Our parcel centres push parcels off the belts with small servo axes whose motors are wearing out. We are a national post and will tender for a brushless AC servo motor that fits the present brackets, cabinets and cables.

1. Quantity: 5,000 a year. Price aim: 220 euros each, delivered.
2. Torque: 0.80 Nm at standstill and 0.64 Nm at 6,000 rpm (400 W), both continuous; 2.8 Nm for 2 s when starting.
3. Drives: 230 V mains, 320 V bus, 2.2 A continuous and 7.5 A for 2 s. They are set for four-pole motors with a two-pole resolver (7 V, 10 kHz), and cut the torque when a 24 V overtemperature loop opens.
4. Mounting: IM B5, pilot 40 j6 and 2.5 mm high, four M5 screws on a 63 mm circle, put in from the motor's side.
5. Shaft end: 9 j6 x 20 mm, 3 x 3 x 14 mm key, M3 thread in the end.
6. Room: 65 mm wide, 110 mm high without the cable plugs, 195 mm long with the shaft end. A guard covers the first 100 mm behind the mounting face and leaves 35 mm above the axis. Mass: 1.9 kg at most.
7. Cables: M23 plugs, one power and one 12-pole signal, leaving upward.
8. Shaft load: 200 N of belt pull at the middle of the shaft end for 20,000 h at full speed; briefly 70 N along the shaft, either way.
9. Surroundings: paper dust and splashed cleaning water, IP64, 40 °C. The bracket is an aluminium plate of 250 x 250 x 6 mm. The winding may rise 100 K.
10. Slow positioning must be smooth: without current, the turning torque may vary by 0.02 Nm at most.
11. Our fitters must be able to change the shaft seal and the sockets, and reset the resolver, with hand tools. Bearings and seal must be standard sizes that several makers sell.

## Design

Stations are millimetres behind the mounting face.

**What the duty asks**

1. **Drive the shaft directly.** 0.64 Nm at 6,000 rpm is 0.64 x 628 = 402 W, so no reducer is needed. The load cases are 0.80 Nm continuous (heat), 2.8 Nm for 2 s (current and strength) and 200 N at station -10 (bearings and shaft).

**Getting the torque inside the bolt circle**

2. **Make the stator 50 across and 68 long.** The 65 width would allow about 57, with 4 mm walls. But the mounting screws stand 31.5 from the axis, and their 8.5 heads need hollows of R4.75. That leaves a radius of 26.7 at the corners: a 57 stator (R28.5) would hit the heads, while a 50 one leaves a 1.7 wall. The torque therefore comes from length.

3. **Use 12 slots and six coils of 71 turns.** Two coils in series give 142 turns a phase. With an estimated 0.72 mWb a pole from warm magnets, the line voltage at full speed is 1.73 x 4.44 x 200 Hz x 142 x 0.97 x 0.00072 = 152 V. The bus can give 320 / 1.41 = 226 V. The same flux gives 0.42 Nm/A: 1.91 A at stall and 6.7 A at peak. Below about 127 turns the peak would pass 7.5 A.

4. **Split the rotor into two packs, 15 degrees apart.** One straight pack would pull toward the teeth 12 times a turn. Half a slot pitch between the packs cancels that. Skewed stator slots would do it too, but need twisted liners. Each rotor sheet has its tongue 7.5 degrees off a pole, so turning the rear pack over gives the offset with one die. Crowned magnets reduce what is left.

5. **Glue the magnets on and wrap them.** At 6,000 rpm a 9 g magnet pulls outward with 0.009 x 0.0105 x 628² = 37 N. A 0.3 wrap of aramid and epoxy backs up the glue. The rotor is 26 over the wrap in a 27 bore, so the gap is 0.5 a side.

**A housing in three lengths**

6. **Clamp an extruded body between two die-cast ends.** A one-piece cast housing needs draft: 1 degree over 108 mm takes 1.9 mm a side, more than the 1.7 wall at the hollows. Milling from solid would miss the price aim. The 6063 profile brings hollows and screw ports with it; only bores, faces and a pin hole are cut.

7. **Hold the stator three ways.** It is 0.05 larger than its bore. Heating the body to 180 °C opens the bore by 50 x 0.000023 x 160 = 0.18, so the stack slides in. In service aluminium outgrows steel, and some 90 K takes the whole 0.05 away. Retaining compound therefore bonds the stack, and a 2 mm dowel in its notch clocks it. At peak the dowel alone would see 2.8 / 0.025 = 112 N.

8. **Run four M3 x 125 tie screws from the flange into the rear housing.** They enter it by 9 mm, three diameters. Their holes lie outside both O-rings, so they need no seals.

9. **Put both sockets on a raised rear housing.** Two 25 mm socket bases do not fit side by side on the body's 35 mm flat, and in line they would reach under the guard. The housing starts at station 120 and carries them 30 apart on a deck 34 above the axis.

**Shaft and bearings under belt pull**

10. **Fit a 6001 in front and a 6000 behind.** Their centres are 110.5 apart. The front one bears 200 x 131 / 110.5 = 237 N, the rear one 37 N. At a rating of 5.1 kN the front one lasts (5,100 / 237)³ million turns, nearly 28,000 h. The 26 mm rear bearing passes through the 27 mm stator bore, so the rotor goes in with both bearings on; a second 6001, 28 across, would not pass.

11. **Locate the shaft in front only.** A shoulder and a circlip hold the outer ring; a collar and a snap ring hold the inner one. These take 70 N either way. The rear ring slides, because a 60 K rise lengthens the body 0.07 more than the shaft. A wave washer presses on it with 45 N.

12. **Turn the shaft from C45.** At the keyway, bending and peak torque together give about 45 MPa before notch effects; tripled for them, 135 MPa stays under C45's fatigue strength of about 250.

**Keeping dust out and angle true**

13. **Seal every joint.** A 10 x 18 x 4 lip seal runs on a hardened land. A 1.5 O-ring, squeezed to 1.2, sits on each spigot. Flat gaskets lie under the cover and sockets.

14. **Key the resolver's rotor and clamp its stator with two clips.** The key sets the angle roughly. With the cover off and the clips eased, the stator turns by two spanner slots for the fine setting. That setting needs a direct current through the winding, which hand tools can't give. So a line is scribed across the stator's rim and the housing's earth pad once the resolver is set, and a fitter turns it back by eye. With the line 0.3 off at radius 18.5 and the key's play of 0.1 at radius 4.5, the angle errs by 0.9 + 1.3 = 2.2 degrees. That is 4.4 electrical degrees, and costs 0.3 % of the torque.

**Leads**

- Three phase leads and an earth lead, 0.5 mm², run to the power socket.
- Six resolver leads and two thermal leads, 0.14 mm², run to the signal socket.
- Three 145 °C switches in series, one a phase, open just above the allowed 40 + 100 °C.
- Each lead has 40 mm of slack, so a socket lifts out.
- There are no hoses.

**Making**

- Body: 6063-T6, extruded, sawn, bored, painted.
- Flange, rear housing, cover: A380, die-cast with draft, machined where they fit.
- Stator and rotor sheets: M400-50A, progressive dies; 680,000 of each a year justify them.
- Slot and winding films: PET in a class F grade, die-cut, bent or rolled.
- Shaft: turned, milled, seal land hardened, seats ground.
- Balance rings and resolver spacer: turned from bar.
- Cover gasket: nitrile, die-cut. Rating label: PET, die-cut.
- Resolver clips: stamped. Tie screws: cold-headed, since M3 is not stocked this long.
- Bought: bearings, seal, O-rings, resolver, magnets, wire, sockets and their gaskets, thermal switches, star splice, wrap and lacing tape, key, dowel, nut, earth lug, rings, washers and short screws.

**Assembly**

1. Bond the stator sheets; fit liners, outer coils with their wedges, separators, pads and inner coils with theirs; connect, lace, add the end bands and varnish.
2. Press the dowel into the body, heat the body and slide the stator in from behind.
3. Fit the rear housing with its O-ring and wave washer, feeding the leads through.
4. Build the rotor, wrap and balance it, press on the rear bearing, then add the flange with its bearing, snap ring and seal.
5. Guide the rotor in from the front on a mandrel, against the magnets' pull. Tighten the tie screws.
6. Fit spacer, resolver, nut, clips, earth lug and sockets.
7. Pass 1.5 A from U to V, set the resolver to zero, clamp it and scribe its line. Close the cover; add key and label.

For service, the seal pulls out from the front, which also uncovers the snap ring.

**Check against the brief**

1. Price: not costed; quotes are needed before the tender. The extruded body, cast ends, single rotor die and standard bought parts serve it.
2. Torque: to be tested. The peak needs 6.7 A before saturation, so the drive's 7.5 A leaves about a tenth in hand. Whether saturation takes more must be worked out before release.
3. Drive: 1.91 A and 6.7 A by calculation, to be tested with the torque. Four poles, two-pole 7 V, 10 kHz resolver and 24 V loop match: met.
4. Mounting: met, pilot 40 j6 x 2.5 and four 5.8 holes on 63. The rear housing closes the two upper hollows from behind, so those screws need the short arm of a key.
5. Shaft end: met, 9 j6 x 20, key 3 x 3 x 14, M3 thread 9 deep.
6. Room: met, 58.1 of 65 wide over the label, 97 of 110 high, 175.8 of 195 long, and 29 of 35 above the axis under the guard. Mass: met, 1.7 of 1.9 kg.
7. Plugs: met, M23 with 4 and 12 pins, upward. Their pin order and the resolver's zero must match the present cables and drives; the buyer must be asked for both.
8. Shaft load: bearing life met by calculation, nearly 28,000 h against 20,000; grease life to be worked out at the bearings' heat, then tested. A lasting 70 N axial load would shorten it. Brief axial load: met; with the washer's 45 N the front bearing bears 115 N, under a quarter of its static 2.4 kN, and 70 N alone puts 8 MPa on the snap ring's groove.
9. IP64: to be tested. The dowel hole relies on its press fit, and the socket screw holes leave only 1.1 of wall over the sealed room. If either leaks, the dowel needs sealant or the deck more height. Heat: estimated rise 70 to 79 K, to be tested.
10. Smoothness: estimated 0.002 Nm, to be tested.
11. Changing seal and sockets: met, by pulling the one and unscrewing the others. Bearing sizes: met, 6001 and 6000. Seal size: not shown, since DIN 3760 doesn't list 10 x 18 x 4; several makers must be found, or its seat changed. The key must come out before a new seal goes on. Resetting the fitted resolver with hand tools: met, by its scribed line. Setting a new resolver with hand tools: not met, since it also needs a small direct-current supply. Whether the fitters may use one for that is a question for the buyer.

design.py (build123d, millimetres) builds the pieces and their assembly, and ends with product, the parts list, where each made piece names the folder of its shop programs. Its other words: bodies: what moves as one, the first standing still; joins: how the copies of a body hold; joints: a tree, each at 0 in the pose drawn; cables: drawn only; order: each copy with the way it comes from, and how far; show: about six seconds of the product at work; stands: false if it is held, hung or bolted down; mounted: what a wall, door or bench holds; yearly: how many are made in a year; spec: the ratings, loads, sizes and flows of such a product; drives: what moves each axis; tolerances: datums, sizes and fits that matter, by piece. Part 1 of 2:

FILE: design.py
"""Brushless AC servo motor, 58 mm frame: 4 poles, 0.8 Nm, 6000 rpm, resolver, IM B5, IP64.

Pieces on the shaft's axis are built with z along the axis toward the rear and y up.
A station is a distance behind the mounting face.
"""
from math import ceil, cos, radians, sin, tan

from build123d import *


# ---------------------------------------------------------------- frame
FRAME = 58
AXIS_Z = FRAME / 2
FLAT = 35                       # width of the four flat sides
FLUTE_R = 4.75                  # the flutes clear the heads of the mounting screws
EDGE_R = 1
DRAFT, CORE_DRAFT = 1, 2.5      # die-cast faces, outside and inside
CAST_R = 0.8                    # cast inside corners
LEAD_IN = 0.4
SLIP = 0.04                     # play of a spigot or sleeve, on the diameter
PRESS_FIT = 0.05                # interference of the balance rings
SHRINK_FIT = 0.05               # interference of the stator in the body: light, for the thin wall at the flutes; bonded, against heat and the die's scatter
BOND_GAP = 0.05                 # room for epoxy in the rotor packs, on the diameter
SHOULDER_PLACE = 0.05           # plus or minus, on the four lengths that set the wave washer's room and the resolver rotor's station
TIE_PCD, TIE_ANGLE = 57, 30
TIE_X, TIE_Y = TIE_PCD / 2 * cos(radians(TIE_ANGLE)), TIE_PCD / 2 * sin(radians(TIE_ANGLE))
QUADRANTS = ((1, 1), (-1, 1), (-1, -1), (1, -1))
TIE_POINTS = [(x * TIE_X, y * TIE_Y) for x, y in QUADRANTS]
TIE_LENGTH = 125                # through the body into the rear housing
TIE_THREAD, TIE_WIRE = 14, 2.7  # the thread is rolled up from the wire
SCREW_HEADS = {3: (5.5, 2.5, 1.7)}   # ISO 4762: head, key, socket depth
PAN_HEAD = (5, 2.1, 0.9, 2.9)   # ISO 7045 M2.5: head, height, rim, cross recess
M3_CLEAR = 3.4
# Tapped holes: thread, pitch, tap drill, depth of thread, depth of drill, and the drill's point if it is not the usual one
TIE_TAP = (3, 0.5, 2.5, 10, 11)
COVER_TAP = (3, 0.5, 2.5, 7.5, 8.5)
PAD_TAP = (3, 0.5, 2.5, 6, 6.8)
DECK_TAP = (2.5, 0.45, 2.05, 6.1, 6.8, 180)   # flat-bottomed, to keep the wall over the sealed room
END_TAP = (3, 0.5, 2.5, 9, 11)  # in the shaft end, behind a 60 degree centre
DRILL_POINT = 118

# Spigots: an O-ring groove, then a plain register that centres the end shield
O_CORD, O_GROOVE_W, O_GROOVE_DEPTH, O_LAND = 1.5, 2, 1.2, 0.8
REGISTER, SPIGOT_WALL = 3.1, 2.8
SPIGOT_L = O_LAND + O_GROOVE_W + REGISTER + LEAD_IN

# ---------------------------------------------------------------- front flange (IM B5, pilot 40 j6 on a 63 bolt circle)
FLANGE_T, FLANGE_R = 12, 5
PILOT_D, PILOT_H = 40, 2.5
PILOT_LIMITS = (-0.005, 0.011)  # j6; limits count from the diameter as drawn
PILOT_RELIEF_W, PILOT_RELIEF = 1, 0.3   # groove round the pilot's root
MOUNT_PCD, MOUNT_D = 63, 5.8
TIE_SINK_D, TIE_SINK = 6.2, 4
RECESS_D, RECESS_Z = 26, 1      # a hub with a bore chamfer of 1 stops on the shaft's shoulder, 0.35 clear of floor and seal
SEAL_D, SEAL_W, SEAL_STOP_D = 18, 4, 17
SEAL_END = RECESS_Z + SEAL_W
SEAL_GRIP = 0.2                 # the seal's rubber case stands this much over its bore
FRONT_BEARING = (12, 28, 17.1)  # 6001 C3: bore, outside, inner ring
BEARING_W, BALL_D = 8, 4.76
FRONT_SEAT = FRONT_BEARING[1] - 0.01   # M6; with the k5 journal it takes 0.009 of the bearing's 0.011 to 0.025 of play
FRONT_SEAT_LIMITS = (-0.007, 0.006)
FRONT_BEARING_Z = 6.5
FRONT_RELIEF_D, RELIEF_DEPTH = 24, 0.5
CIRCLIP_D, CIRCLIP_T, CIRCLIP_GROOVE = 29.4, 1.2, 1.3   # DIN 472, 28 x 1.2, which asks for 2.1 of hub behind the groove
CIRCLIP_Z = FRONT_BEARING_Z + BEARING_W
FRONT_HUB_D, FRONT_HUB_END, FLANGE_FLOOR = 34, FLANGE_T + SPIGOT_L, 3
RIB_T, RIB_R = 2, 0.6
FLANGE_RIBS, FLANGE_RIB_END = 6, 10
CORING_D, CORING_DEPTH = 4.5, 8  # keeps the wall even beside the corners
CORING_POINTS = [(y, x) for x, y in TIE_POINTS]

# ---------------------------------------------------------------- body
BODY_L = 108
FRONT_BORE, STATOR_D = 49, 50
PORT_D = 3.6                    # extruded ports for the tie screws
PIN_D, PIN_L, PIN_PROUD = 2, 4, 0.7   # ISO 2338 dowel through the underside; it clocks the stator by its notch
PIN_HOLE = PIN_D - 0.02
LABEL = (50, 25, 0.1, 2)        # length, height, thickness, corner; on the far side

# ---------------------------------------------------------------- stator
SHEET_T, SHEETS = 0.5, 136      # a sheet more or less holds the stack's length within 0.25
STACK_L = SHEETS * SHEET_T
STACK_MIDDLE = FLANGE_T + BODY_L / 2
STACK_Z, STACK_END = STACK_MIDDLE - STACK_L / 2, STACK_MIDDLE + STACK_L / 2
PIN_Z = STACK_END - 4
STATOR_BORE, SLOTS, POLES = 27, 12, 4
SLOT_PITCH = 360 / SLOTS
FIRST_SLOT = SLOT_PITCH / 2
TOOTH_W, SLOT_MOUTH = 3.4, 1.8
SLOT_TOP, SLOT_FLOOR, SLOT_TOP_R = 14.4, 20.8, 0.3
NOTCH_W, NOTCH_DEPTH, NOTCH_R = PIN_D + 0.1, 1, 0.25   # behind a tooth; it clocks the sheets in the stack, and the stack in the body
FILM_T, CUFF = 0.25, 2.5        # polyester film; it stands out of the stack by the cuff
LINER_TOP = SLOT_TOP + SLOT_TOP_R
WEDGE_LAP = 2.4                 # the wedge is a U that reaches this far down inside the liner's legs: 3 of creepage from wire to iron
WEDGE_TOP, WEDGE_END = SLOT_TOP - 0.15, LINER_TOP + WEDGE_LAP   # its arch stands in the slot's mouth, under both tooth tips
COIL_SPAN = 360 / POLES
COIL_TURNS, WIRE_D = 71, 0.45   # copper fills 46 % of a lined slot; 3.5 ohms a phase
END_TURN, END_TURN_GAP, TIER_STEP = 10.5, 2.7, 5.5   # the heads are pressed to size, and end 3.2 short of hubs and spigots
INNER_TIER = (15.2, 20.6)
OUTER_TIER = (INNER_TIER[1] + FILM_T, 23.6)
TURN_OVERHANG, TURN_R = 10, 1
OUTER_COILS = (90, 210, 330)    # U, W, V
INNER_COILS = (270, 30, 150)    # U, W, V
CROSSING_ARC = 54               # film between an inner coil and the two outer coils that rise under it
SEPARATOR_TABS, TAB_ARC = (60, 180, 300), 66   # from the seam; they reach down where inner coils rise beside outer ones
SEAM = 2                        # degrees left open in a rolled strip; the seam lies between two outer coils
BAND_OVERHANG = 2.5             # an end band lines the bore from the stack to this far past the head
LACE_T, LACE_ANGLE = 0.3, 5
LACES = range(0, 360, 60)
SWITCH, SWITCH_R = (4, 9, 2.4), 18     # one on the inner coil of each phase
SPLICE, SPLICE_R, SPLICE_ANGLE = (3.6, 7, 2.4), 19, 226

# ---------------------------------------------------------------- rotor
ROTOR_D, WRAP_T = 26, 0.3
CORE_D, CORE_SEAT = 20, 14
MAGNET_ARC, GLUE = 78, 0.03
CROWN_R, MAGNET_EDGE = 9.2, 0.3  # crowned magnets thin toward their edges, which takes out the cogging of 24 a turn
PACK_L, PACK_SHEETS = STACK_L / 2, SHEETS // 2
MAGNET_L = PACK_L - 0.5
SKEW = SLOT_PITCH / 2           # cancels the cogging of 12 and 36 a turn; the poles stand half of it off the tongue, and the rear pack is turned over
TONGUE_W, TONGUE_TIP = 2.8, 6.3  # each sheet's key in the shaft's long groove
CORE_GROOVE_W, CORE_GROOVE_FLOOR = 3, 6.1
NIB_W, NIB_H = 1.9, 0.8         # ribs that locate the magnets
RING_W = 4
RING_D = ROTOR_D - 2 * WRAP_T
CROWN_CENTRE = RING_D / 2 - CROWN_R
RING_SEAT, RING_SEAT_L = CORE_SEAT + 0.2, 3.4   # the front ring slips over the core seat onto a raised seat of its own

# ---------------------------------------------------------------- rear housing
HOUSING_Z = FLANGE_T + BODY_L
HOUSING_L, DECK = 26, 34
REAR_BEARING = (10, 26, 15.1)   # 6000 C3
REAR_SEAT = REAR_BEARING[1] + 0.02     # G7: the outer ring slides
REAR_SEAT_LIMITS = (-0.013, 0.008)
REAR_HUB_D, REAR_HUB_END, REAR_FLOOR = 32, -SPIGOT_L, 5.2
REAR_LEAD_IN = 0.8              # wider than the air gap, so that the bearing finds its seat
REAR_BEARING_Z = -3
WAVE = (25.6, 20, 0.3, 1.2, 2)   # outside, bore, strip, fitted and free height
WAVE_SEAT = REAR_BEARING_Z + BEARING_W + WAVE[3]
WALL_BORE = 20
HOUSING_RIBS, HOUSING_RIB_END = (0, 180, 225, 270, 315), 1.5
RESOLVER_D, RESOLVER_L, RESOLVER_Z = 37, 16, 9   # size 15 frameless resolver
RESOLVER_RIM, RESOLVER_BODY, RESOLVER_GAP_D = 5, 34, 20.6
RESOLVER_ROTOR_D, RESOLVER_BORE = 20, 9.52
RESOLVER_KEY = (1.9, 4.2, 10)   # key in its rotor's bore: width, tip radius, length
TRIM_SLOT, TRIM_ANGLE = (2, 1.5, 3), 45   # two slots in its stator take a pin spanner: width, depth, length
SET_LINE, SET_LINE_R, SET_LINE_ANGLE = (3.8, 0.3, 0.4), 19.2, 279   # scribed across its rim and the earth pad, clear of the lug: length, width, twice the depth
RESOLVER_RELIEF_D, RESOLVER_RELIEF = 31, 8.5
SEAT_RING_D, SEAT_RING_END = 41, 11.5
ROOM_D, ROOM_FLOOR, ROOM_REACH = 47, 8.2, 52.4    # the room behind the bearing wall
ROOM_UPRIGHT, ROOM_ACROSS, ROOM_R, ROOM_DRAFT = 27, 19, 2.2, 1.5
WINDOW_W, WINDOW_TOP, WINDOW_R, WINDOW_FLOOR = 25.6, 25.5, 17, 2.5
PAD_R, PAD_D = 22, 7.5
PAD_Z = RESOLVER_Z + RESOLVER_RIM
HEEL_R, PAD_RELIEF = 24.2, 0.3  # a clip bridges from the pad's heel to the resolver's rim, so it grips whatever the rim's tolerance
CLIP_ANGLES, EARTH_ANGLE = (0, 180), 270
CLIP_L, CLIP_W, CLIP_T, CLIP_R = 8, 8, 1.2, 1.5
CLIP_NOSE = 4.6
WELL_D, WELL_FLOOR = 19, 18.3     # wells under the receptacles

# ---------------------------------------------------------------- cover
COVER_GASKET_T, COVER_GAP = 1, 0.8   # free, and squeezed by the screws at 0.3 Nm; it follows the cover's bow between them
COVER_Z = HOUSING_Z + HOUSING_L + COVER_GAP
COVER_T, COVER_DRAFT = 3.6, 1.5
CROWN_D, CROWN_H, COVER_WALL = 44, 9, 2.2
LIP_D, LIP_H = ROOM_D - 0.7, 2
COVER_POINTS = [(x * 24.5, y * 13.5) for x, y in QUADRANTS]

# ---------------------------------------------------------------- shaft (end to IEC 60072, key to DIN 6885)
END_D, END_L = 9, 20            # j6
END_LIMITS = (-0.002, 0.007)
END_SINK = 4.5
KEY_W, KEY_L, KEY_DEPTH, KEY_Z = 3, 14, 1.8, -10
KEYWAY_W = KEY_W - 0.02         # P9
LAND_D, LAND_END = 10, 4.5
SNAP_D, SNAP_T, SNAP_GROOVE, SNAP_OUT = 11.5, 1, 1.1, 15.7   # AV 12; opened over the journal, it passes the seal's stop
SNAP_GAP, SNAP_EYE = 1.5, 1.3
K5 = 0.005                      # k5: the journals stand this much over size
FRONT_JOURNAL_LIMITS, REAR_JOURNAL_LIMITS = (-0.004, 0.004), (-0.004, 0.002)
COLLAR_D, NECK_D = 15.5, 12
COLLAR_END = STACK_Z - RING_W
SEAT_END = STACK_END + RING_W + 1
REAR_SHOULDER = HOUSING_Z + REAR_BEARING_Z
SPACER_Z = REAR_SHOULDER + BEARING_W
SPACER_D, SPACER_L = 14, RESOLVER_Z - REAR_BEARING_Z - BEARING_W
JOURNAL_END = SPACER_Z + SPACER_L - 1
TAIL_D = 9.5
TAIL_GROOVE_W, TAIL_GROOVE_FLOOR = 2, 4.1   # for the resolver's key, in line with the core groove
TAIL_GROOVE_Z = HOUSING_Z + RESOLVER_Z + 2
WASHER_Z, WASHER_T, NUT_T = HOUSING_Z + RESOLVER_Z + RESOLVER_L, 1.6, 4
THREAD_D, THREAD_PITCH, UNDERCUT_D, UNDERCUT_W = 8, 1, 6.5, 2
TAIL_END = WASHER_Z - 1.5
SHAFT_END = 151.5
CENTRE_D = 2.5
SHAFT_CHAMFER = 0.5
UNDERCUT, UNDERCUT_DEPTH = 1.1, 0.2              # wheel run-outs at the ground shoulders

# ---------------------------------------------------------------- M23 receptacles
DECK_Z = AXIS_Z + DECK
SOCKET_X, SOCKET_Y = 15, HOUSING_Z + HOUSING_L / 2
BASE, BASE_T, BASE_R, BASE_PITCH, BASE_HOLE = 25, 1.8, 2.5, 20, 2.7
GASKET_T, GASKET_GAP = 0.5, 0.4  # free, and squeezed by the screws
BASE_Z = DECK_Z + GASKET_GAP
M23, M23_PITCH, M23_DEPTH = 23, 1, 0.28
BASE_EDGE, NECK_BLEND = 0.5, 1
SCREW_RELIEF = 2.6              # the power neck's pockets for the screw heads run up its whole height, for a straight driver
FEEDBACK_NECK, FEEDBACK_NECK_H, FEEDBACK_H, FEEDBACK_BORE = 21, 9, 21, 20
FEEDBACK_THREAD = (15, 20)
FEEDBACK_FACE, FEEDBACK_BOSS, FEEDBACK_BACK, FEEDBACK_TIP = 11.5, 1, 4, 18
FEEDBACK_PINS = [(6.2, 10 + 40 * k) for k in range(9)] + [(2.4, 30 + 120 * k) for k in range(3)]
POWER_NECK, POWER_NECK_H, POWER_H, POWER_BORE = 24.8, 20, 32.8, 19
POWER_THREAD = (POWER_NECK_H, 28)
POWER_LIP, POWER_FACE, POWER_BACK, POWER_TIP = 0.8, 20, 9, 32
POWER_PINS = [(6, -60), (6, 0), (6, 60), (0, 0)]  # U, V, W, earth
POWER_SPARE = [(6, 130), (6, 230)]                # empty seats for a brake's pins
SIGNAL_PIN, POWER_PIN = (1, 1.8), (2, 2.9)        # pin and crimp barrel
BARREL_OUT = 2
SKIRT_T, SKIRT_END = 1, 1       # the power insert's skirt lines the base round the crimp barrels
BRIDGE_W, BRIDGE_T, BRIDGE_EYE = 2.5, 0.3, 4   # the power receptacle's spring strip from its earth pin to the bare bore of base and shell
BRIDGE_TOP = POWER_NECK_H + 1
NIP = 0.04                      # an insert's grip in its shell and on its contacts
LUG = (5.5, 0.8, 3, 4, 5)       # ring, strip, barrel, where the barrel starts, its length
TOOTHED = (6, 3.2, 0.4)         # DIN 6797 A: it locks its screw, and bites through the cover's paint to earth it
SERRATED = (4.8, 2.7, 0.45)     # under each receptacle screw: it bites through the base's paint to earth shell and screen


# ================================================================ shared features
def polar(r, angle):
    return r * cos(radians(angle)), r * sin(radians(angle))


def lean(depth, angle=CORE_DRAFT):
    return depth * tan(radians(angle))


def half_section(points, rounded=(), radius=1):
    """A sketch of (radius, z) points to revolve about Z; the points listed in rounded are filleted."""
    with BuildSketch(Plane.XZ) as section:
        with BuildLine():
            Polyline(*points, close=True)
        make_face()
        if rounded:
            fillet([v for v in section.vertices() if any(abs(v.X - points[i][0]) + abs(v.Y - points[i][1]) < 1e-6 for i in rounded)], radius)
    return section.sketch


def outline(corners):
    """A sketch through (x, y, corner radius) points."""
    with BuildSketch() as shape:
        with BuildLine():
            Polyline(*[c[:2] for c in corners], close=True)
        make_face()
        for radius in {c[2] for c in corners} - {0}:
            fillet([v for v in shape.vertices() if any(c[2] == radius and abs(v.X - c[0]) + abs(v.Y - c[1]) < 1e-6 for c in corners)], radius)
    return shape.sketch


def tapped_hole(thread, pitch, drill, thread_depth, drill_depth, point_angle=DRILL_POINT):
    """A blind tapped hole that runs down from z = 0."""
    point = drill / 2 * tan(radians(90 - point_angle / 2))
    with BuildPart() as hole:
        revolve(half_section([(0, 0), (0, -drill_depth - point), (drill / 2, -drill_depth), (drill / 2, -thread_depth),
                              (thread / 2, -thread_depth), (thread / 2, 0)]), Axis.Z)
    return hole.part


def cored_hole(d, depth):
    """A drafted hole that rises from its floor at z = 0, and runs 1 past its mouth."""
    with BuildPart() as hole:
        revolve(half_section([(0, 0), (d / 2 - lean(depth), 0), (d / 2 + lean(1), depth + 1), (0, depth + 1)], (1,), CAST_R), Axis.Z)
    return hole.part


def fluted_corners(inset=0):
    """The frame's outline: a square with four fluted corners."""
    a, b = FRAME / 2 - inset, FLAT / 2 - inset
    corners = [(a, b, EDGE_R), (b, b, FLUTE_R + inset), (b, a, EDGE_R)]
    for _ in range(9):
        x, y, r = corners[-3]
        corners.append((-y, x, r))
    return corners


def spigot_line(bore, face, way):
    """The outside of a spigot with its O-ring groove, from the joint face to its end."""
    r, root = (bore - SLIP) / 2, bore / 2 - O_GROOVE_DEPTH
    steps = [(r, 0), (r, O_LAND), (root, O_LAND), (root, O_LAND + O_GROOVE_W), (r, O_LAND + O_GROOVE_W),
             (r, SPIGOT_L - LEAD_IN), (r - LEAD_IN, SPIGOT_L)]
    return [(radius, face + way * z) for radius, z in steps]


def ribbed_recess(hub_d, outer_d, mouth, floor, rib_angles, rib_end):
    """The cored ring between a bearing hub and its spigot, less its ribs."""
    way = 1 if mouth > floor else -1
    slope = lean(abs(mouth - floor))
    with BuildPart() as recess:
        revolve(half_section([(hub_d / 2 - lean(1), mouth + way), (hub_d / 2 + slope, floor), (outer_d / 2 - slope, floor),
                              (outer_d / 2 + lean(1), mouth + way)], rounded=(1, 2)), Axis.Z)
        for angle in rib_angles:
            with BuildSketch(Plane.YZ.rotated((0, 0, angle))):
                root = RIB_T / 2 + lean(abs(rib_end - floor) + 1)
                add(outline([(-root, floor - way, 0), (root, floor - way, 0), (RIB_T / 2, rib_end, RIB_R), (-RIB_T / 2, rib_end, RIB_R)]))
            extrude(amount=FRAME / 2, mode=Mode.SUBTRACT)
        fillet(recess.edges().filter_by(GeomType.LINE).filter_by(lambda edge: abs(edge.center().Z - floor) < 1e-6), RIB_R)
    return recess.part


# ================================================================ front flange
MOUNT_POINTS = [polar(MOUNT_PCD / 2, angle) for angle in range(45, 360, 90)]
FRONT_SPIGOT_BORE = FRONT_BORE - 2 * SPIGOT_WALL
FLANGE_FRONT_BORE = [(RECESS_D / 2, -PILOT_H), (RECESS_D / 2, RECESS_Z), (SEAL_D / 2 + LEAD_IN, RECESS_Z), (SEAL_D / 2, RECESS_Z + LEAD_IN),
                     (SEAL_D / 2, SEAL_END), (SEAL_STOP_D / 2, SEAL_END)]
FLANGE_REAR_BORE = [(FRONT_SEAT / 2 + LEAD_IN, FRONT_HUB_END), (FRONT_SEAT / 2, FRONT_HUB_END - LEAD_IN), (FRONT_SEAT / 2, FRONT_BEARING_Z),
                    (FRONT_RELIEF_D / 2, FRONT_BEARING_Z), (FRONT_RELIEF_D / 2, FRONT_BEARING_Z - RELIEF_DEPTH), (SEAL_STOP_D / 2, FRONT_BEARING_Z - RELIEF_DEPTH)]
PILOT_LINE = [(PILOT_D / 2 - LEAD_IN, -PILOT_H), (PILOT_D / 2, LEAD_IN - PILOT_H), (PILOT_D / 2, 0)]


def flange_plate(stock=0):
    with BuildPart() as plate:
        with BuildSketch(Plane.XY.offset(FLANGE_T + stock)):
            RectangleRounded(FRAME + 2 * lean(stock, DRAFT), FRAME + 2 * lean(stock, DRAFT), FLANGE_R)
        extrude(amount=-FLANGE_T - 2 * stock, taper=DRAFT)
    return plate.part


def flange_coring():
    with BuildPart() as coring:
        add(ribbed_recess(FRONT_HUB_D, FRONT_SPIGOT_BORE, FRONT_HUB_END, FLANGE_FLOOR, range(0, 360, 360 // FLANGE_RIBS), FLANGE_RIB_END))
        pocket = cored_hole(CORING_D, CORING_DEPTH)
        with Locations(*[(x, y, FLANGE_T - CORING_DEPTH) for x, y in CORING_POINTS]):
            add(pocket)
    return coring.part


def make_front_flange():
    with BuildPart() as flange:
        add(flange_plate())
        with BuildSketch():
            Circle(PILOT_D / 2 + PILOT_RELIEF_W)
            Circle(PILOT_D / 2, mode=Mode.SUBTRACT)
        extrude(amount=PILOT_RELIEF, mode=Mode.SUBTRACT)
        revolve(half_section([(0, -PILOT_H), *PILOT_LINE, (0, 0)]), Axis.Z)
        revolve(half_section([(0, FLANGE_T), *spigot_line(FRONT_BORE, FLANGE_T, 1), (0, FRONT_HUB_END)]), Axis.Z)
        add(flange_coring(), mode=Mode.SUBTRACT)
        revolve(half_section([(0, -PILOT_H), *FLANGE_FRONT_BORE, *FLANGE_REAR_BORE[::-1], (0, FRONT_HUB_END)]), Axis.Z, mode=Mode.SUBTRACT)
        with BuildSketch(Plane.XY.offset(CIRCLIP_Z)):
            Circle(CIRCLIP_D / 2)
        extrude(amount=CIRCLIP_GROOVE, mode=Mode.SUBTRACT)
        with Locations(*MOUNT_POINTS):
            Hole(MOUNT_D / 2)
        with Locations(Plane.XY.rotated((180, 0, 0))), Locations(*TIE_POINTS):
            CounterBoreHole(M3_CLEAR / 2, TIE_SINK_D / 2, TIE_SINK, FLANGE_T)
    return flange.part


# ================================================================ body
BODY_SHOULDER = STACK_Z - FLANGE_T
O_LEAD = (0.4, 1)               # a shallow lead-in for the O-rings: radial, axial
BODY_BORE = [(STATOR_D / 2 + O_LEAD[0], BODY_L), (STATOR_D / 2, BODY_L - O_LEAD[1]), (STATOR_D / 2, BODY_SHOULDER),
             (FRONT_BORE / 2, BODY_SHOULDER), (FRONT_BORE / 2, O_LEAD[1]), (FRONT_BORE / 2 + O_LEAD[0], 0)]
PIN_MOUTH = (0, -FRAME / 2, PIN_Z - FLANGE_T)


def make_body():
    with BuildPart() as body:
        with BuildSketch():
            add(outline(fluted_corners()))
            with Locations(*TIE_POINTS):
                Circle(PORT_D / 2, mode=Mode.SUBTRACT)
        extrude(amount=BODY_L)
        revolve(half_section([(0, BODY_L), *BODY_BORE, (0, 0)]), Axis.Z, mode=Mode.SUBTRACT)
        with Locations(Plane(PIN_MOUTH, z_dir=(0, -1, 0))):
            Hole(PIN_HOLE / 2, depth=PIN_L + 1)
    return body.part


def make_label():
    with BuildPart() as label:
        with BuildSketch():
            RectangleRounded(LABEL[0], LABEL[1], LABEL[3])
        extrude(amount=LABEL[2])
    return label.part


# ================================================================ rear housing, z = 0 at its joint face
REAR_SPIGOT_BORE = STATOR_D - 2 * SPIGOT_WALL
HOUSING_FRONT_BORE = [(REAR_SEAT / 2 + REAR_LEAD_IN, REAR_HUB_END), (REAR_SEAT / 2, REAR_HUB_END + 2 * REAR_LEAD_IN),
                      (REAR_SEAT / 2, WAVE_SEAT), (WALL_BORE / 2, WAVE_SEAT)]
HOUSING_REAR_BORE = [(RESOLVER_D / 2 + LEAD_IN + PAD_RELIEF, PAD_Z), (RESOLVER_D / 2, PAD_Z - PAD_RELIEF - LEAD_IN), (RESOLVER_D / 2, RESOLVER_Z),
                     (RESOLVER_RELIEF_D / 2, RESOLVER_Z), (RESOLVER_RELIEF_D / 2, RESOLVER_RELIEF), (WALL_BORE / 2, RESOLVER_RELIEF)]
PAD_POINTS = [polar(PAD_R, angle) for angle in (*CLIP_ANGLES, EARTH_ANGLE)]
BASE_POINTS = [(x * BASE_PITCH / 2, y * BASE_PITCH / 2) for x, y in QUADRANTS]
DECK_POINTS = [(side * SOCKET_X + x, HOUSING_L / 2 + z) for side in (1, -1) for x, z in BASE_POINTS]


def housing_block(stock=0):
    with BuildPart() as block:
        with BuildSketch(Plane.XY.offset(-stock)):
            add(outline([(FRAME / 2, DECK + 3, 0), (-FRAME / 2, DECK + 3, 0), *fluted_corners()[6:]]))
        extrude(amount=HOUSING_L + 2 * stock, taper=DRAFT)
        split(bisect_by=Plane((0, DECK + stock, 0), z_dir=(0, -1, 0)))
    return block.part


def room_outline():
    with BuildSketch() as room:
        Circle(ROOM_D / 2)
        Rectangle(ROOM_UPRIGHT, ROOM_REACH)
        Rectangle(ROOM_REACH, ROOM_ACROSS)
        fillet(room.vertices(), ROOM_R)
    return room.sketch


def housing_room(stock=0):
    """The room for the resolver and the leads, with the seat's ring, three pads and the window through the bearing wall."""
    with BuildPart() as room:
        with BuildSketch(Plane.XY.offset(HOUSING_L + 1)):
            add(room_outline())
        extrude(amount=ROOM_FLOOR - HOUSING_L - 1, taper=ROOM_DRAFT)
        fillet(room.edges().group_by(Axis.Z)[0], CAST_R)
        revolve(half_section([(0, ROOM_FLOOR - 1), (SEAT_RING_D / 2 + lean(SEAT_RING_END - ROOM_FLOOR + 1), ROOM_FLOOR - 1), (SEAT_RING_D / 2, SEAT_RING_END),
                              (0, SEAT_RING_END)], (2,), CAST_R), Axis.Z, mode=Mode.SUBTRACT)
        fillet(room.edges(Select.NEW), CAST_R)
        with BuildSketch(Plane.XY.offset(ROOM_FLOOR - 1)):
            for angle in (*CLIP_ANGLES, EARTH_ANGLE):
                with Locations(polar(PAD_R + 1, angle)):
                    RectangleRounded(PAD_D + 3, PAD_D + 1, 1, rotation=angle)
        extrude(amount=PAD_Z + stock - ROOM_FLOOR + 1, taper=CORE_DRAFT, mode=Mode.SUBTRACT)
        fillet(room.edges(Select.NEW).filter_by(lambda edge: edge.center().Z < PAD_Z + stock - 0.1), RIB_R)
        with BuildSketch(Plane.XY.offset(SEAT_RING_END + 0.5)) as window:
            Rectangle(WINDOW_W, WINDOW_TOP, align=(Align.CENTER, Align.MIN))
            Circle(WINDOW_R, mode=Mode.SUBTRACT)
            fillet(window.vertices().group_by(Axis.Y)[-1], ROOM_R)
            fillet(window.vertices().group_by(Axis.Y)[0], 1)
        extrude(amount=WINDOW_FLOOR - SEAT_RING_END - 0.5, taper=ROOM_DRAFT)
    return room.part


def housing_recess():
    return ribbed_recess(REAR_HUB_D, REAR_SPIGOT_BORE, -SPIGOT_L, REAR_FLOOR, HOUSING_RIBS, HOUSING_RIB_END)


def housing_wells():
    well = cored_hole(WELL_D, DECK - WELL_FLOOR)
    with BuildPart() as wells:
        with Locations(*[Plane((side * SOCKET_X, WELL_FLOOR, HOUSING_L / 2), z_dir=(0, 1, 0)) for side in (1, -1)]):
            add(well)
    return wells.part


def make_rear_housing():
    with BuildPart() as housing:
        add(housing_block())
        revolve(half_section([(0, 0), *spigot_line(STATOR_D, 0, -1), (0, REAR_HUB_END)]), Axis.Z)
        for cored in (housing_recess(), housing_room(), housing_wells()):
            add(cored, mode=Mode.SUBTRACT)
        revolve(half_section([(0, REAR_HUB_END), *HOUSING_FRONT_BORE, *HOUSING_REAR_BORE[::-1], (0, PAD_Z)]), Axis.Z, mode=Mode.SUBTRACT)
        with BuildSketch(Plane.XY.offset(PAD_Z)):
            Rectangle(2 * HEEL_R, PAD_D + 2)
        extrude(amount=-PAD_RELIEF, mode=Mode.SUBTRACT)
        with Locations((*polar(SET_LINE_R, SET_LINE_ANGLE), PAD_Z)):
            Box(*SET_LINE, rotation=(0, 0, SET_LINE_ANGLE), mode=Mode.SUBTRACT)
        for tap, places in ((TIE_TAP, [Plane((x, y, 0), z_dir=(0, 0, -1)) for x, y in TIE_POINTS]),
                            (COVER_TAP, [(x, y, HOUSING_L) for x, y in COVER_POINTS]),
                            (PAD_TAP, [(x, y, PAD_Z) for x, y in PAD_POINTS]),
                            (DECK_TAP, [Plane((x, DECK, z), z_dir=(0, 1, 0)) for x, z in DECK_POINTS])):
            hole = tapped_hole(*tap)
            with Locations(*places):
                add(hole, mode=Mode.SUBTRACT)
    return housing.part


# ================================================================ rear cover, z = 0 at its gasket face
COVER_INSET = lean(HOUSING_L, DRAFT)   # flush with the drafted housing
LIP_LINE = [(LIP_D / 2 - LEAD_IN, -LIP_H), (LIP_D / 2, LEAD_IN - LIP_H), (LIP_D / 2, 0)]


def cover_shell(stock=0):
    rise = CROWN_H - COVER_T
    with BuildPart() as shell:
        with BuildSketch(Plane.XY.offset(-stock)):
            add(outline(fluted_corners(COVER_INSET)))
        extrude(amount=COVER_T + stock, taper=COVER_DRAFT)
        revolve(half_section([(0, COVER_T), (CROWN_D / 2, COVER_T), (CROWN_D / 2 - lean(rise, 10), CROWN_H), (0, CROWN_H)], (2,), 3), Axis.Z)
        fillet([e for e in shell.edges().filter_by(GeomType.CIRCLE) if abs(e.radius - CROWN_D / 2) < 1e-6], 1)
    return shell.part


def cover_hollow():
    floor, mouth = CROWN_H - COVER_WALL, LIP_D / 2 - COVER_WALL
    with BuildPart() as hollow:
        revolve(half_section([(0, -LIP_H - 1), (mouth, -LIP_H - 1), (CROWN_D / 2 - COVER_WALL - lean(floor - COVER_T, 10), floor), (0, floor)], (2,)), Axis.Z)
    return hollow.part


def make_rear_cover():
    with BuildPart() as cover:
        add(cover_shell())
        revolve(half_section([(0, -LIP_H), *LIP_LINE, (0, 0)]), Axis.Z)
        add(cover_hollow(), mode=Mode.SUBTRACT)
        with Locations(*COVER_POINTS):
            Hole(M3_CLEAR / 2)
    return cover.part


def cover_gasket_outline():
    with BuildSketch() as gasket:
        add(outline(fluted_corners(COVER_INSET)))
        add(room_outline(), mode=Mode.SUBTRACT)
        with Locations(*COVER_POINTS):
            Circle(M3_CLEAR / 2, mode=Mode.SUBTRACT)
    return gasket.sketch


def make_cover_gasket():
    with BuildPart() as gasket:
        extrude(cover_gasket_outline(), amount=COVER_GASKET_T)
    return gasket.part


# ================================================================ stator
SLOT_ANGLES = [FIRST_SLOT + k * SLOT_PITCH for k in range(SLOTS)]
FLANK = radians(SLOT_PITCH / 2)
SLOT_R = (SLOT_FLOOR * sin(FLANK) - TOOTH_W / 2) / (1 + sin(FLANK))   # the round floor meets both flanks
WEDGE_R = (WEDGE_TOP * sin(FLANK) - TOOTH_W / 2 - FILM_T) / (1 - sin(FLANK))   # the arch meets both legs of the liner


def flank_point(x, inset=0):
    """On the upper flank of a slot that lies along +X between parallel teeth."""
    return x, x * tan(FLANK) - (TOOTH_W / 2 + inset) / cos(FLANK)


def slot_shape(top, inset=0):
    r = SLOT_R - inset
    (x0, y0), (x1, y1) = flank_point(top, inset), flank_point(SLOT_FLOOR - SLOT_R - r * sin(FLANK), inset)
    with BuildSketch() as slot:
        with BuildLine():
            Polyline((x1, y1), (x0, y0), (x0, -y0), (x1, -y1))
            ThreePointArc((x1, -y1), (SLOT_FLOOR - inset, 0), (x1, y1))
        make_face()
    return slot.sketch


def slot_with_mouth():
    shape = slot_shape(SLOT_TOP)
    with BuildSketch() as slot:
        add(shape)
        fillet(slot.vertices().group_by(Axis.X)[0], SLOT_TOP_R)
        with Locations((STATOR_BORE / 2, 0)):
            Rectangle(2 * (SLOT_TOP - STATOR_BORE / 2), SLOT_MOUTH)
    return slot.sketch


def stator_notch():
    with BuildSketch() as notch:
        with Locations((0, -STATOR_D / 2)):
            RectangleRounded(NOTCH_W, 2 * NOTCH_DEPTH, NOTCH_R)
    return notch.sketch


def make_stator_lamination():
    notch, slot = stator_notch(), slot_with_mouth()
    with BuildPart() as sheet:
        with BuildSketch():
            Circle((STATOR_D + SHRINK_FIT) / 2)
            add(notch, mode=Mode.SUBTRACT)
            Circle(STATOR_BORE / 2, mode=Mode.SUBTRACT)
            with PolarLocations(0, SLOTS, FIRST_SLOT):
                add(slot, mode=Mode.SUBTRACT)
        extrude(amount=SHEET_T)
    return sheet.part


def make_slot_liner():
    outer, inner = slot_shape(LINER_TOP), slot_shape(LINER_TOP, FILM_T)
    with BuildPart() as liner:
        with BuildSketch():
            add(outer)
            add(inner, mode=Mode.SUBTRACT)
        extrude(amount=STACK_L + 2 * CUFF)
    return liner.part


def wedge_shape(inset=0):
    """What the wedge encloses: from its arch, along the inside of the liner, to the ends of its legs."""
    r = WEDGE_R - inset
    (x0, y0), (x1, y1) = flank_point(WEDGE_TOP + WEDGE_R - r * sin(FLANK), FILM_T + inset), flank_point(WEDGE_END, FILM_T + inset)
    with BuildSketch() as wedge:
        with BuildLine():
            Polyline((x0, -y0), (x1, -y1), (x1, y1), (x0, y0))
            ThreePointArc((x0, y0), (WEDGE_TOP + inset, 0), (x0, -y0))
        make_face()
    return wedge.sketch


def make_slot_wedge():
    outer, inner = wedge_shape(), wedge_shape(FILM_T)
    with BuildPart() as wedge:
        with BuildSketch():
            add(outer)
            add(inner, mode=Mode.SUBTRACT)
        extrude(amount=STACK_L + 2 * CUFF)
    return wedge.part


def turn_arc(radii, start, end, first, sweep):
    """A bundle of end turns round the axis, from start to end behind the stack; z = 0 is the stack's middle."""
    with BuildPart() as arc:
        with BuildSketch(Plane.XZ.rotated((0, 0, first))):
            with Locations((sum(radii) / 2, (STACK_L + start + end) / 2)):
                RectangleRounded(radii[1] - radii[0], end - start, TURN_R)
        revolve(axis=Axis.Z, revolution_arc=sweep)
    return arc.part


def coil(rise, arcs):
    """Two coil sides a pole pitch apart that rise out of the stack, closed by end turns at both ends."""
    side = slot_shape(WEDGE_END, FILM_T) + wedge_shape(FILM_T)
    with BuildPart() as winding:
        with BuildSketch():
            with PolarLocations(0, 2, -COIL_SPAN / 2, 2 * COIL_SPAN):
                add(side)
        extrude(amount=STACK_L / 2 + rise)
        add(arcs)
        mirror(about=Plane.XY)
    return winding.part


def make_outer_coil():
    reach = COIL_SPAN / 2 + TURN_OVERHANG
    knees = [turn_arc((INNER_TIER[0], OUTER_TIER[1] - 0.5), END_TURN_GAP + 0.1, TIER_STEP, a - TURN_OVERHANG + 0.5, 2 * TURN_OVERHANG - 1)
             for a in (-COIL_SPAN / 2, COIL_SPAN / 2)]
    return coil(TIER_STEP - 1.2, [turn_arc(OUTER_TIER, END_TURN_GAP, END_TURN, -reach, 2 * reach), *knees])


def make_inner_coil():
    reach = COIL_SPAN / 2 + TURN_OVERHANG + 1
    return coil(END_TURN - 2, [turn_arc(INNER_TIER, TIER_STEP + FILM_T, END_TURN, -reach, 2 * reach)])


SEPARATOR = (INNER_TIER[1], END_TURN - TIER_STEP)       # inner radius, width
TAB_H = TIER_STEP - END_TURN_GAP
BAND = (OUTER_TIER[1] + LACE_T, END_TURN + BAND_OVERHANG)
HEAD_W = END_TURN - END_TURN_GAP


def rolled_strip(radius, width, tabs=()):
    with BuildPart() as strip:
        for middle, arc, start, height in [(180, 360 - SEAM, 0, width), *[(a, TAB_ARC, -TAB_H, TAB_H) for a in tabs]]:
            with BuildSketch(Plane.XZ.rotated((0, 0, middle - arc / 2))):
                with Locations((radius, start)):
                    Rectangle(FILM_T, height, align=Align.MIN)
            revolve(axis=Axis.Z, revolution_arc=arc)
    return strip.part


def make_phase_separator():
    return rolled_strip(*SEPARATOR, SEPARATOR_TABS)


def make_crossing_pad():
    with BuildPart() as pad:
        with BuildSketch(Plane.XZ.rotated((0, 0, -CROSSING_ARC / 2))):
            with Locations((INNER_TIER[0], 0)):
                Rectangle(INNER_TIER[1] - INNER_TIER[0], FILM_T, align=Align.MIN)
        revolve(axis=Axis.Z, revolution_arc=CROSSING_ARC)
    return pad.part


def make_end_band():
    return rolled_strip(*BAND)


def make_lacing():
    inner, outer = INNER_TIER[0], OUTER_TIER[1]
    with BuildPart() as tie:
        with BuildSketch(Plane.XZ.rotated((0, 0, -LACE_ANGLE / 2))):
            with Locations(((inner + outer) / 2, 0)):
                RectangleRounded(outer - inner + 2 * LACE_T, HEAD_W + 2 * LACE_T, LACE_T)
                Rectangle(outer - inner, HEAD_W, mode=Mode.SUBTRACT)
        revolve(axis=Axis.Z, revolution_arc=LACE_ANGLE)
    return tie.part


def make_sleeved_fitting(width, length, height):
    with BuildPart() as fitting:
        Box(width, length, height, align=(Align.CENTER, Align.CENTER, Align.MIN))
        fillet(fitting.edges().filter_by(Axis.Y), height / 4)
    return fitting.part


# ================================================================ rotor
def shaft_line():
    """The shaft's outside from the drive end to the tail, without its grooves."""
    c, s = SHAFT_CHAMFER, LEAD_IN
    end, land, front, rear = END_D / 2, LAND_D / 2, (FRONT_BEARING[0] + K5) / 2, (REAR_BEARING[0] + K5) / 2
    collar, seat, neck, tail, thread = COLLAR_D / 2, CORE_SEAT / 2, NECK_D / 2, TAIL_D / 2, THREAD_D / 2
    drive = [(end - c, -END_L), (end, c - END_L), (end, 0), (land - 0.15, 0), (land, 0.6), (land, LAND_END), (front - 0.3, LAND_END),
             (front, LAND_END + 0.3), (front, CIRCLIP_Z), (collar, CIRCLIP_Z)]
    inner = [(collar, COLLAR_END), (RING_SEAT / 2, COLLAR_END), (RING_SEAT / 2, COLLAR_END + RING_SEAT_L), (seat, STACK_Z),
             (seat, SEAT_END - 1), (seat - s, SEAT_END), (neck, SEAT_END), (neck, REAR_SHOULDER),
             (rear, REAR_SHOULDER), (rear, JOURNAL_END - 1), (tail, JOURNAL_END), (tail, TAIL_END - s), (tail - s, TAIL_END),
             (thread, TAIL_END), (thread, SHAFT_END - 0.7), (thread - 0.7, SHAFT_END)]
    return drive, inner


# Grooves in the shaft: root diameter, station, width
SHAFT_GROOVES = [(SNAP_D, FRONT_BEARING_Z - SNAP_GROOVE, SNAP_GROOVE), (FRONT_BEARING[0] - 2 * UNDERCUT_DEPTH, CIRCLIP_Z - UNDERCUT, UNDERCUT),
                 (REAR_BEARING[0] - 2 * UNDERCUT_DEPTH, REAR_SHOULDER, UNDERCUT), (UNDERCUT_D, TAIL_END, UNDERCUT_W)]
# Grooves along its top, open to the rear: width, floor, from, to
KEY_GROOVES = [(CORE_GROOVE_W, CORE_GROOVE_FLOOR, STACK_Z, SEAT_END), (TAIL_GROOVE_W, TAIL_GROOVE_FLOOR, TAIL_GROOVE_Z, TAIL_END)]


def make_shaft():
    drive, inner = shaft_line()
    end_hole = tapped_hole(*END_TAP)
    with BuildPart() as shaft:
        revolve(half_section([(0, -END_L), *drive, *inner, (CENTRE_D / 2, SHAFT_END), (0, SHAFT_END - CENTRE_D / 2 / tan(radians(30)))]), Axis.Z)
        for root, station, width in SHAFT_GROOVES:
            with BuildSketch(Plane.XY.offset(station)):
                Circle(COLLAR_D)
                Circle(root / 2, mode=Mode.SUBTRACT)
            extrude(amount=width, mode=Mode.SUBTRACT)
        with Locations(Plane((0, 0, -END_L), z_dir=(0, 0, -1))):
            add(end_hole, mode=Mode.SUBTRACT)
        revolve(half_section([(0, -END_L), (END_SINK / 2, -END_L), (0, END_SINK / 2 / tan(radians(30)) - END_L)]), Axis.Z, mode=Mode.SUBTRACT)
        with BuildSketch(Plane((0, END_D / 2 - KEY_DEPTH, KEY_Z), x_dir=(0, 0, 1), z_dir=(0, 1, 0))):
            SlotOverall(KEY_L, KEYWAY_W)
        extrude(amount=KEY_W, mode=Mode.SUBTRACT)
        for width, floor, start, end in KEY_GROOVES:
            with BuildSketch(Plane((0, floor, (start + end) / 2), x_dir=(0, 0, 1), z_dir=(0, 1, 0))):
                SlotCenterToCenter(end - start, width)
            extrude(amount=width, mode=Mode.SUBTRACT)
    return shaft.part


def make_key():
    with BuildPart() as key:
        with BuildSketch():
            SlotOverall(KEY_L, KEY_W)
        extrude(amount=KEY_W)
        chamfer(key.edges().group_by(Axis.Z)[-1], 0.2)
    return key.part


def rotor_disc():
    with BuildSketch() as disc:
        Circle(CORE_D / 2)
        with PolarLocations(CORE_D / 2, POLES, 180 / POLES - SKEW / 2):
            RectangleRounded(2 * NIB_H, NIB_W, 0.3)
    return disc.sketch


def rotor_bore():
    with BuildSketch() as bore:
        Circle((CORE_SEAT + BOND_GAP) / 2)
        with Locations((0, TONGUE_TIP)):
            RectangleRounded(TONGUE_W, TONGUE_W, 0.2, align=(Align.CENTER, Align.MIN), mode=Mode.SUBTRACT)
    return bore.sketch


def make_rotor_lamination():
    disc, bore = rotor_disc(), rotor_bore()
    with BuildPart() as sheet:
        with BuildSketch():
            add(disc)
            add(bore, mode=Mode.SUBTRACT)
        extrude(amount=SHEET_T)
    return sheet.part


def make_magnet():
    with BuildPart() as magnet:
        with BuildSketch():
            Polygon((0, 0), polar(ROTOR_D, -MAGNET_ARC / 2), polar(ROTOR_D, MAGNET_ARC / 2), align=None)
            with Locations((CROWN_CENTRE, 0)):
                Circle(CROWN_R, mode=Mode.INTERSECT)
            Circle(CORE_D / 2 + GLUE, mode=Mode.SUBTRACT)
        extrude(amount=MAGNET_L)
        corners = magnet.edges().filter_by(Axis.Z).group_by(Axis.Y)
        chamfer(corners[0] + corners[-1], MAGNET_EDGE)
    return magnet.part


def sleeve(outside, bore, length, edge=0):
    with BuildPart() as ring:
        with BuildSketch():
            Circle(outside / 2)
            Circle(bore / 2, mode=Mode.SUBTRACT)
        extrude(amount=length)
        if edge:
            chamfer(ring.edges().filter_by(GeomType.CIRCLE), edge)
    return ring.part


RING_EDGE = 0.3
BALANCE_RING = (RING_D, CORE_SEAT - PRESS_FIT, RING_W)
FRONT_BALANCE_RING = (RING_D, RING_SEAT - PRESS_FIT, RING_W)
SPACER = (SPACER_D, REAR_BEARING[0] + 0.1, SPACER_L)


def make_balance_ring():
    return sleeve(*BALANCE_RING, RING_EDGE)


def make_front_balance_ring():
    return sleeve(*FRONT_BALANCE_RING, RING_EDGE)


def make_resolver_spacer():
    return sleeve(*SPACER, RING_EDGE)


def make_rotor_wrap():
    """Tape over magnets and balance rings, with the epoxy that fills the valleys between the crowns; z = 0 is the stack's middle."""
    with BuildPart() as wrap:
        with Locations((0, 0, -(STACK_L + RING_W) / 2)):
            add(sleeve(ROTOR_D, RING_D + 2 * GLUE, STACK_L + RING_W))
        for side in (-1, 1):
            with BuildSketch():
                Circle(ROTOR_D / 2)
                with PolarLocations(CROWN_CENTRE, POLES, side * SKEW / 2):
                    Circle(CROWN_R, mode=Mode.SUBTRACT)
            extrude(amount=side * PACK_L)
    return wrap.part


# ================================================================ resolver and its clips
def make_resolver_stator():
    with BuildPart() as stator:
        bore, rim, body, c = RESOLVER_GAP_D / 2, (RESOLVER_D - SLIP) / 2, RESOLVER_BODY / 2, LEAD_IN
        revolve(half_section([(bore, 0), (rim - c, 0), (rim, c), (rim, RESOLVER_RIM), (body, RESOLVER_RIM), (body, RESOLVER_L - 1), (body - 1, RESOLVER_L),
                              (bore + 1, RESOLVER_L), (bore, RESOLVER_L - 1)]), Axis.Z)
        width, depth, length = TRIM_SLOT
        with BuildSketch(Plane.XY.offset(RESOLVER_L)):
            with PolarLocations(body, 2, TRIM_ANGLE):
                Rectangle(2 * depth, width)
        extrude(amount=-length, mode=Mode.SUBTRACT)
        with Locations((*polar(SET_LINE_R, SET_LINE_ANGLE), RESOLVER_RIM)):
            Box(*SET_LINE, rotation=(0, 0, SET_LINE_ANGLE), mode=Mode.SUBTRACT)
    return stator.part


def make_resolver_rotor():
    width, tip, length = RESOLVER_KEY
    with BuildPart() as rotor:
        add(sleeve(RESOLVER_ROTOR_D, RESOLVER_BORE, RESOLVER_L, RING_EDGE))
        with Locations((0, tip, RESOLVER_L / 2)):
            Box(width, width, length, align=(Align.CENTER, Align.MIN, Align.CENTER))
    return rotor.part


CLIP_CORNERS = [(-CLIP_NOSE, -CLIP_W / 2, 1), (CLIP_L - CLIP_NOSE, -CLIP_W / 2, CLIP_R), (CLIP_L - CLIP_NOSE, CLIP_W / 2, CLIP_R), (-CLIP_NOSE, CLIP_W / 2, 1)]
CLIP_HOLE = 3.2


def make_resolver_clip():
    with BuildPart() as clip:
        extrude(outline(CLIP_CORNERS), amount=CLIP_T)
        Hole(CLIP_HOLE / 2)
    return clip.part


# ================================================================ receptacles, z = 0 under the base
def base_outline(bore):
    with BuildSketch() as base:
        RectangleRounded(BASE, BASE, BASE_R)
        Circle(bore / 2, mode=Mode.SUBTRACT)
        with Locations(*BASE_POINTS):
            Circle(BASE_HOLE / 2, mode=Mode.SUBTRACT)
    return base.sketch


def make_receptacle_gasket():
    with BuildPart() as gasket:
        extrude(base_outline(WELL_D), amount=GASKET_T)
    return gasket.part


def make_receptacle_base(neck, height, blend=0):
    bore = WELL_D / 2
    with BuildPart() as base:
        extrude(base_outline(WELL_D), amount=BASE_T)
        fillet(base.faces().sort_by(Axis.Z)[-1].outer_wire().edges(), BASE_EDGE)
        revolve(half_section([(bore, 0), (neck / 2, 0), (neck / 2, height - 0.5), (neck / 2 - 0.5, height), (bore, height)]), Axis.Z)
        if blend:
            fillet([e for e in base.edges().filter_by(GeomType.CIRCLE) if abs(e.radius - neck / 2) + abs(e.center().Z - BASE_T) < 1e-6], blend)
        with BuildSketch(Plane.XY.offset(BASE_T)):
            with Locations(*BASE_POINTS):
                Circle(SCREW_RELIEF)
        extrude(amount=height, mode=Mode.SUBTRACT)
    return base.part


def coupling_thread(start, end):
    """The roots of the M23 x 1 coupling thread, as rounded rings"""
    steps = round(2 * (end - start) / M23_PITCH)
    wave = [(M23 / 2 + 0.03 - M23_DEPTH * (k % 2), start + k * M23_PITCH / 2) for k in range(steps + 1)]
    with BuildPart() as roots:
        revolve(half_section([*wave, (M23, end), (M23, start)], range(1, steps), 0.4), Axis.Z)
    return roots.part


def make_feedback_shell():
    r, bore, foot, (start, end) = M23 / 2, FEEDBACK_BORE / 2, FEEDBACK_NECK_H, FEEDBACK_THREAD
    with BuildPart() as shell:
        revolve(half_section([(WELL_D / 2, foot), (r, foot), (r, foot + 1.2), (r - 0.3, foot + 1.7), (r - 0.3, start - 0.3),
                              (r, start), (r, end), (r - 0.6, FEEDBACK_H), (bore + 0.2, FEEDBACK_H), (bore, FEEDBACK_H - 0.2),
                              (bore, FEEDBACK_FACE), (WELL_D / 2, FEEDBACK_FACE)]), Axis.Z)
        add(coupling_thread(start, end), mode=Mode.SUBTRACT)
        with BuildSketch(Plane.XY.offset(FEEDBACK_FACE + 1.5)):
            with Locations((0, bore)):
                RectangleRounded(1.6, 1.6, 0.4)
        extrude(amount=FEEDBACK_H - FEEDBACK_FACE - 2)
    return shell.part


def make_feedback_insert():
    with BuildPart() as insert:
        r, boss = (WELL_D + NIP) / 2, FEEDBACK_BORE / 2 - O_GROOVE_DEPTH
        revolve(half_section([(0, FEEDBACK_BACK), (r, FEEDBACK_BACK), (r, FEEDBACK_FACE), (boss, FEEDBACK_FACE), (boss, FEEDBACK_FACE + FEEDBACK_BOSS),
                              (0, FEEDBACK_FACE + FEEDBACK_BOSS)]), Axis.Z)
        with Locations(*[polar(*pin) for pin in FEEDBACK_PINS]):
            Hole((SIGNAL_PIN[1] - NIP) / 2)
    return insert.part

def make_power_shell():
    r, bore, (start, end) = M23 / 2, POWER_BORE / 2, POWER_THREAD
    with BuildPart() as shell:
        revolve(half_section([(bore, start), (r, start), (r, end), (r - 0.5, end + 0.5), (r - 0.5, POWER_H - 0.3),
                              (r - 0.8, POWER_H), (bore, POWER_H)]), Axis.Z)
        add(coupling_thread(start, end), mode=Mode.SUBTRACT)
    return shell.part


def make_power_insert():
    r, top = (POWER_BORE + NIP) / 2, POWER_H + POWER_LIP
    with BuildPart() as insert:
        revolve(half_section([(0, POWER_BACK), (r - SKIRT_T, POWER_BACK), (r - SKIRT_T, SKIRT_END), (r, SKIRT_END), (r, POWER_H), (r + 0.8, POWER_H),
                              (r + 0.8, top), (r - 0.2, top), (r - 0.7, POWER_H - 0.5), (r - 0.7, POWER_FACE), (0, POWER_FACE)]), Axis.Z)
        with BuildSketch(Plane.XY.offset(POWER_FACE)):
            with Locations((r - 0.7, 0)):
                RectangleRounded(1.2, 2, 0.3)
        extrude(amount=POWER_H - POWER_FACE - 1)
        with Locations(*[polar(*pin) for pin in POWER_PINS + POWER_SPARE]):
            Hole((POWER_PIN[1] - NIP) / 2)
        for depth, height in ((2 * SKIRT_T, POWER_BACK), (BRIDGE_T, BRIDGE_TOP)):   # the earth bridge's way
            with BuildSketch():
                Rectangle(POWER_NECK, BRIDGE_W + 0.2, align=(Align.MAX, Align.CENTER))
                Circle(r - depth, mode=Mode.SUBTRACT)
            extrude(amount=height, mode=Mode.SUBTRACT)
    return insert.part


def make_earth_bridge():
    r = (POWER_BORE + NIP) / 2      # the insert backs its upright leg, and presses it into the bore
    with BuildPart() as bridge:
        revolve(half_section([(0, POWER_BACK - BRIDGE_T), (r, POWER_BACK - BRIDGE_T), (r, BRIDGE_TOP), (r - BRIDGE_T, BRIDGE_TOP),
                              (r - BRIDGE_T, POWER_BACK), (0, POWER_BACK)]), Axis.Z)
        with BuildSketch():
            Rectangle(POWER_NECK, BRIDGE_W, align=(Align.MAX, Align.CENTER))
            Circle(BRIDGE_EYE / 2)
            Circle((POWER_PIN[1] - NIP) / 2, mode=Mode.SUBTRACT)
        extrude(amount=BRIDGE_TOP + 1, mode=Mode.INTERSECT)
    return bridge.part


def make_contact(pin, barrel, back, face, tip):
    with BuildPart() as contact:
        revolve(half_section([(0, back - BARREL_OUT), (barrel / 2, back - BARREL_OUT), (barrel / 2, face), (pin / 2, face + 0.5), (pin / 2, tip), (0, tip)],
                             (4,), 0.45 * pin), Axis.Z)
    return contact.part


def make_earth_lug():
    ring, strip, barrel, start, length = LUG
    with BuildPart() as lug:
        with BuildSketch():
            Circle(ring / 2)
            Rectangle(start + 2, barrel - 1, align=(Align.MIN, Align.CENTER))
            Circle(CLIP_HOLE / 2, mode=Mode.SUBTRACT)
        extrude(amount=strip)
        with BuildSketch(Plane.YZ.offset(start)):
            with Locations((0, barrel / 2 - 0.1)):
                Circle(barrel / 2)
        extrude(amount=length)
        split(bisect_by=Plane.XY)
    return lug.part


# ================================================================ standard parts
def screw_head_line(d):
    head, c = SCREW_HEADS[d][0], d / 10
    return [(head / 2, 0), (head / 2, d - c), (head / 2 - c, d), (0, d)]


def socket_screw(d, shank):
    _, key, depth = SCREW_HEADS[d]
    with BuildPart() as screw:
        revolve(half_section([*shank, *screw_head_line(d)]), Axis.Z)
        with BuildSketch(Plane.XY.offset(d)):
            RegularPolygon(key / 2, 6, major_radius=False)
        extrude(amount=-depth, mode=Mode.SUBTRACT)
    return screw.part


def make_cap_screw(d, length):
    """ISO 4762."""
    return socket_screw(d, [(0, -length), (0.4 * d, -length), (d / 2, d / 10 - length), (d / 2, 0)])


def make_pan_screw(d, length):
    """ISO 7045."""
    head, height, rim, cross = PAN_HEAD
    with BuildPart() as screw:
        with BuildSketch(Plane.XZ):
            with BuildLine():
                Polyline((cross / 2, height), (0, height), (0, -length), (0.4 * d, -length), (d / 2, d / 10 - length), (d / 2, 0), (head / 2, 0), (head / 2, rim))
                RadiusArc((head / 2, rim), (cross / 2, height), -d / 2)
            make_face()
        revolve(axis=Axis.Z)
        for angle in (0, 90):
            with BuildSketch(Plane.XZ.rotated((0, 0, angle))):
                Polygon((-0.45 * cross, height), (-d / 5, rim / 2), (d / 5, rim / 2), (0.45 * cross, height), align=None)
            extrude(amount=d / 8, both=True, mode=Mode.SUBTRACT)
    return screw.part


def make_dowel():
    """ISO 2338."""
    with BuildPart() as dowel:
        Cylinder(PIN_D / 2, PIN_L, align=(Align.CENTER, Align.CENTER, Align.MIN))
        chamfer(dowel.edges().filter_by(GeomType.CIRCLE), PIN_D / 10)
    return dowel.part


def make_tie_screw():
    """An M3 cap screw of class 10.9, longer than any that is stocked; tightened to 0.7 Nm."""
    run_out = TIE_THREAD - TIE_LENGTH
    return socket_screw(3, [(0, -TIE_LENGTH), (1.5, -TIE_LENGTH), (1.5, run_out), (TIE_WIRE / 2, run_out), (TIE_WIRE / 2, 0)])


def make_nut():
    """ISO 4035, M8 x 1."""
    with BuildPart() as nut:
        with BuildSketch():
            RegularPolygon(6.5, 6, major_radius=False)
        extrude(amount=NUT_T)
        revolve(half_section([(THREAD_D / 2, 0), (6.4, 0), (7.8, 0.8), (7.8, NUT_T - 0.8), (6.4, NUT_T), (THREAD_D / 2, NUT_T)]), Axis.Z, mode=Mode.INTERSECT)
    return nut.part


def make_inner_ring(bore, outside, ring):
    with BuildPart() as inner:
        add(sleeve(ring, bore, BEARING_W, 0.3))
        with Locations((0, 0, BEARING_W / 2)):
            Torus((bore + outside) / 4, BALL_D / 2 + 0.02, mode=Mode.SUBTRACT)
    return inner.part


def make_outer_ring(bore, outside, ring):
    """With its shields, and its balls as one ring"""
    r, race, gap, w = outside / 2, outside / 2 - 2.2, ring / 2 + 0.05, BEARING_W
    with BuildPart() as outer:
        revolve(half_section([(gap, 0.3), (race, 0.3), (race, 0), (r - 0.3, 0), (r, 0.3), (r, w - 0.3), (r - 0.3, w), (race, w), (race, w - 0.3), (gap, w - 0.3)]), Axis.Z)
        with Locations((0, 0, w / 2)):
            Torus((bore + outside) / 4, BALL_D / 2)
    return outer.part
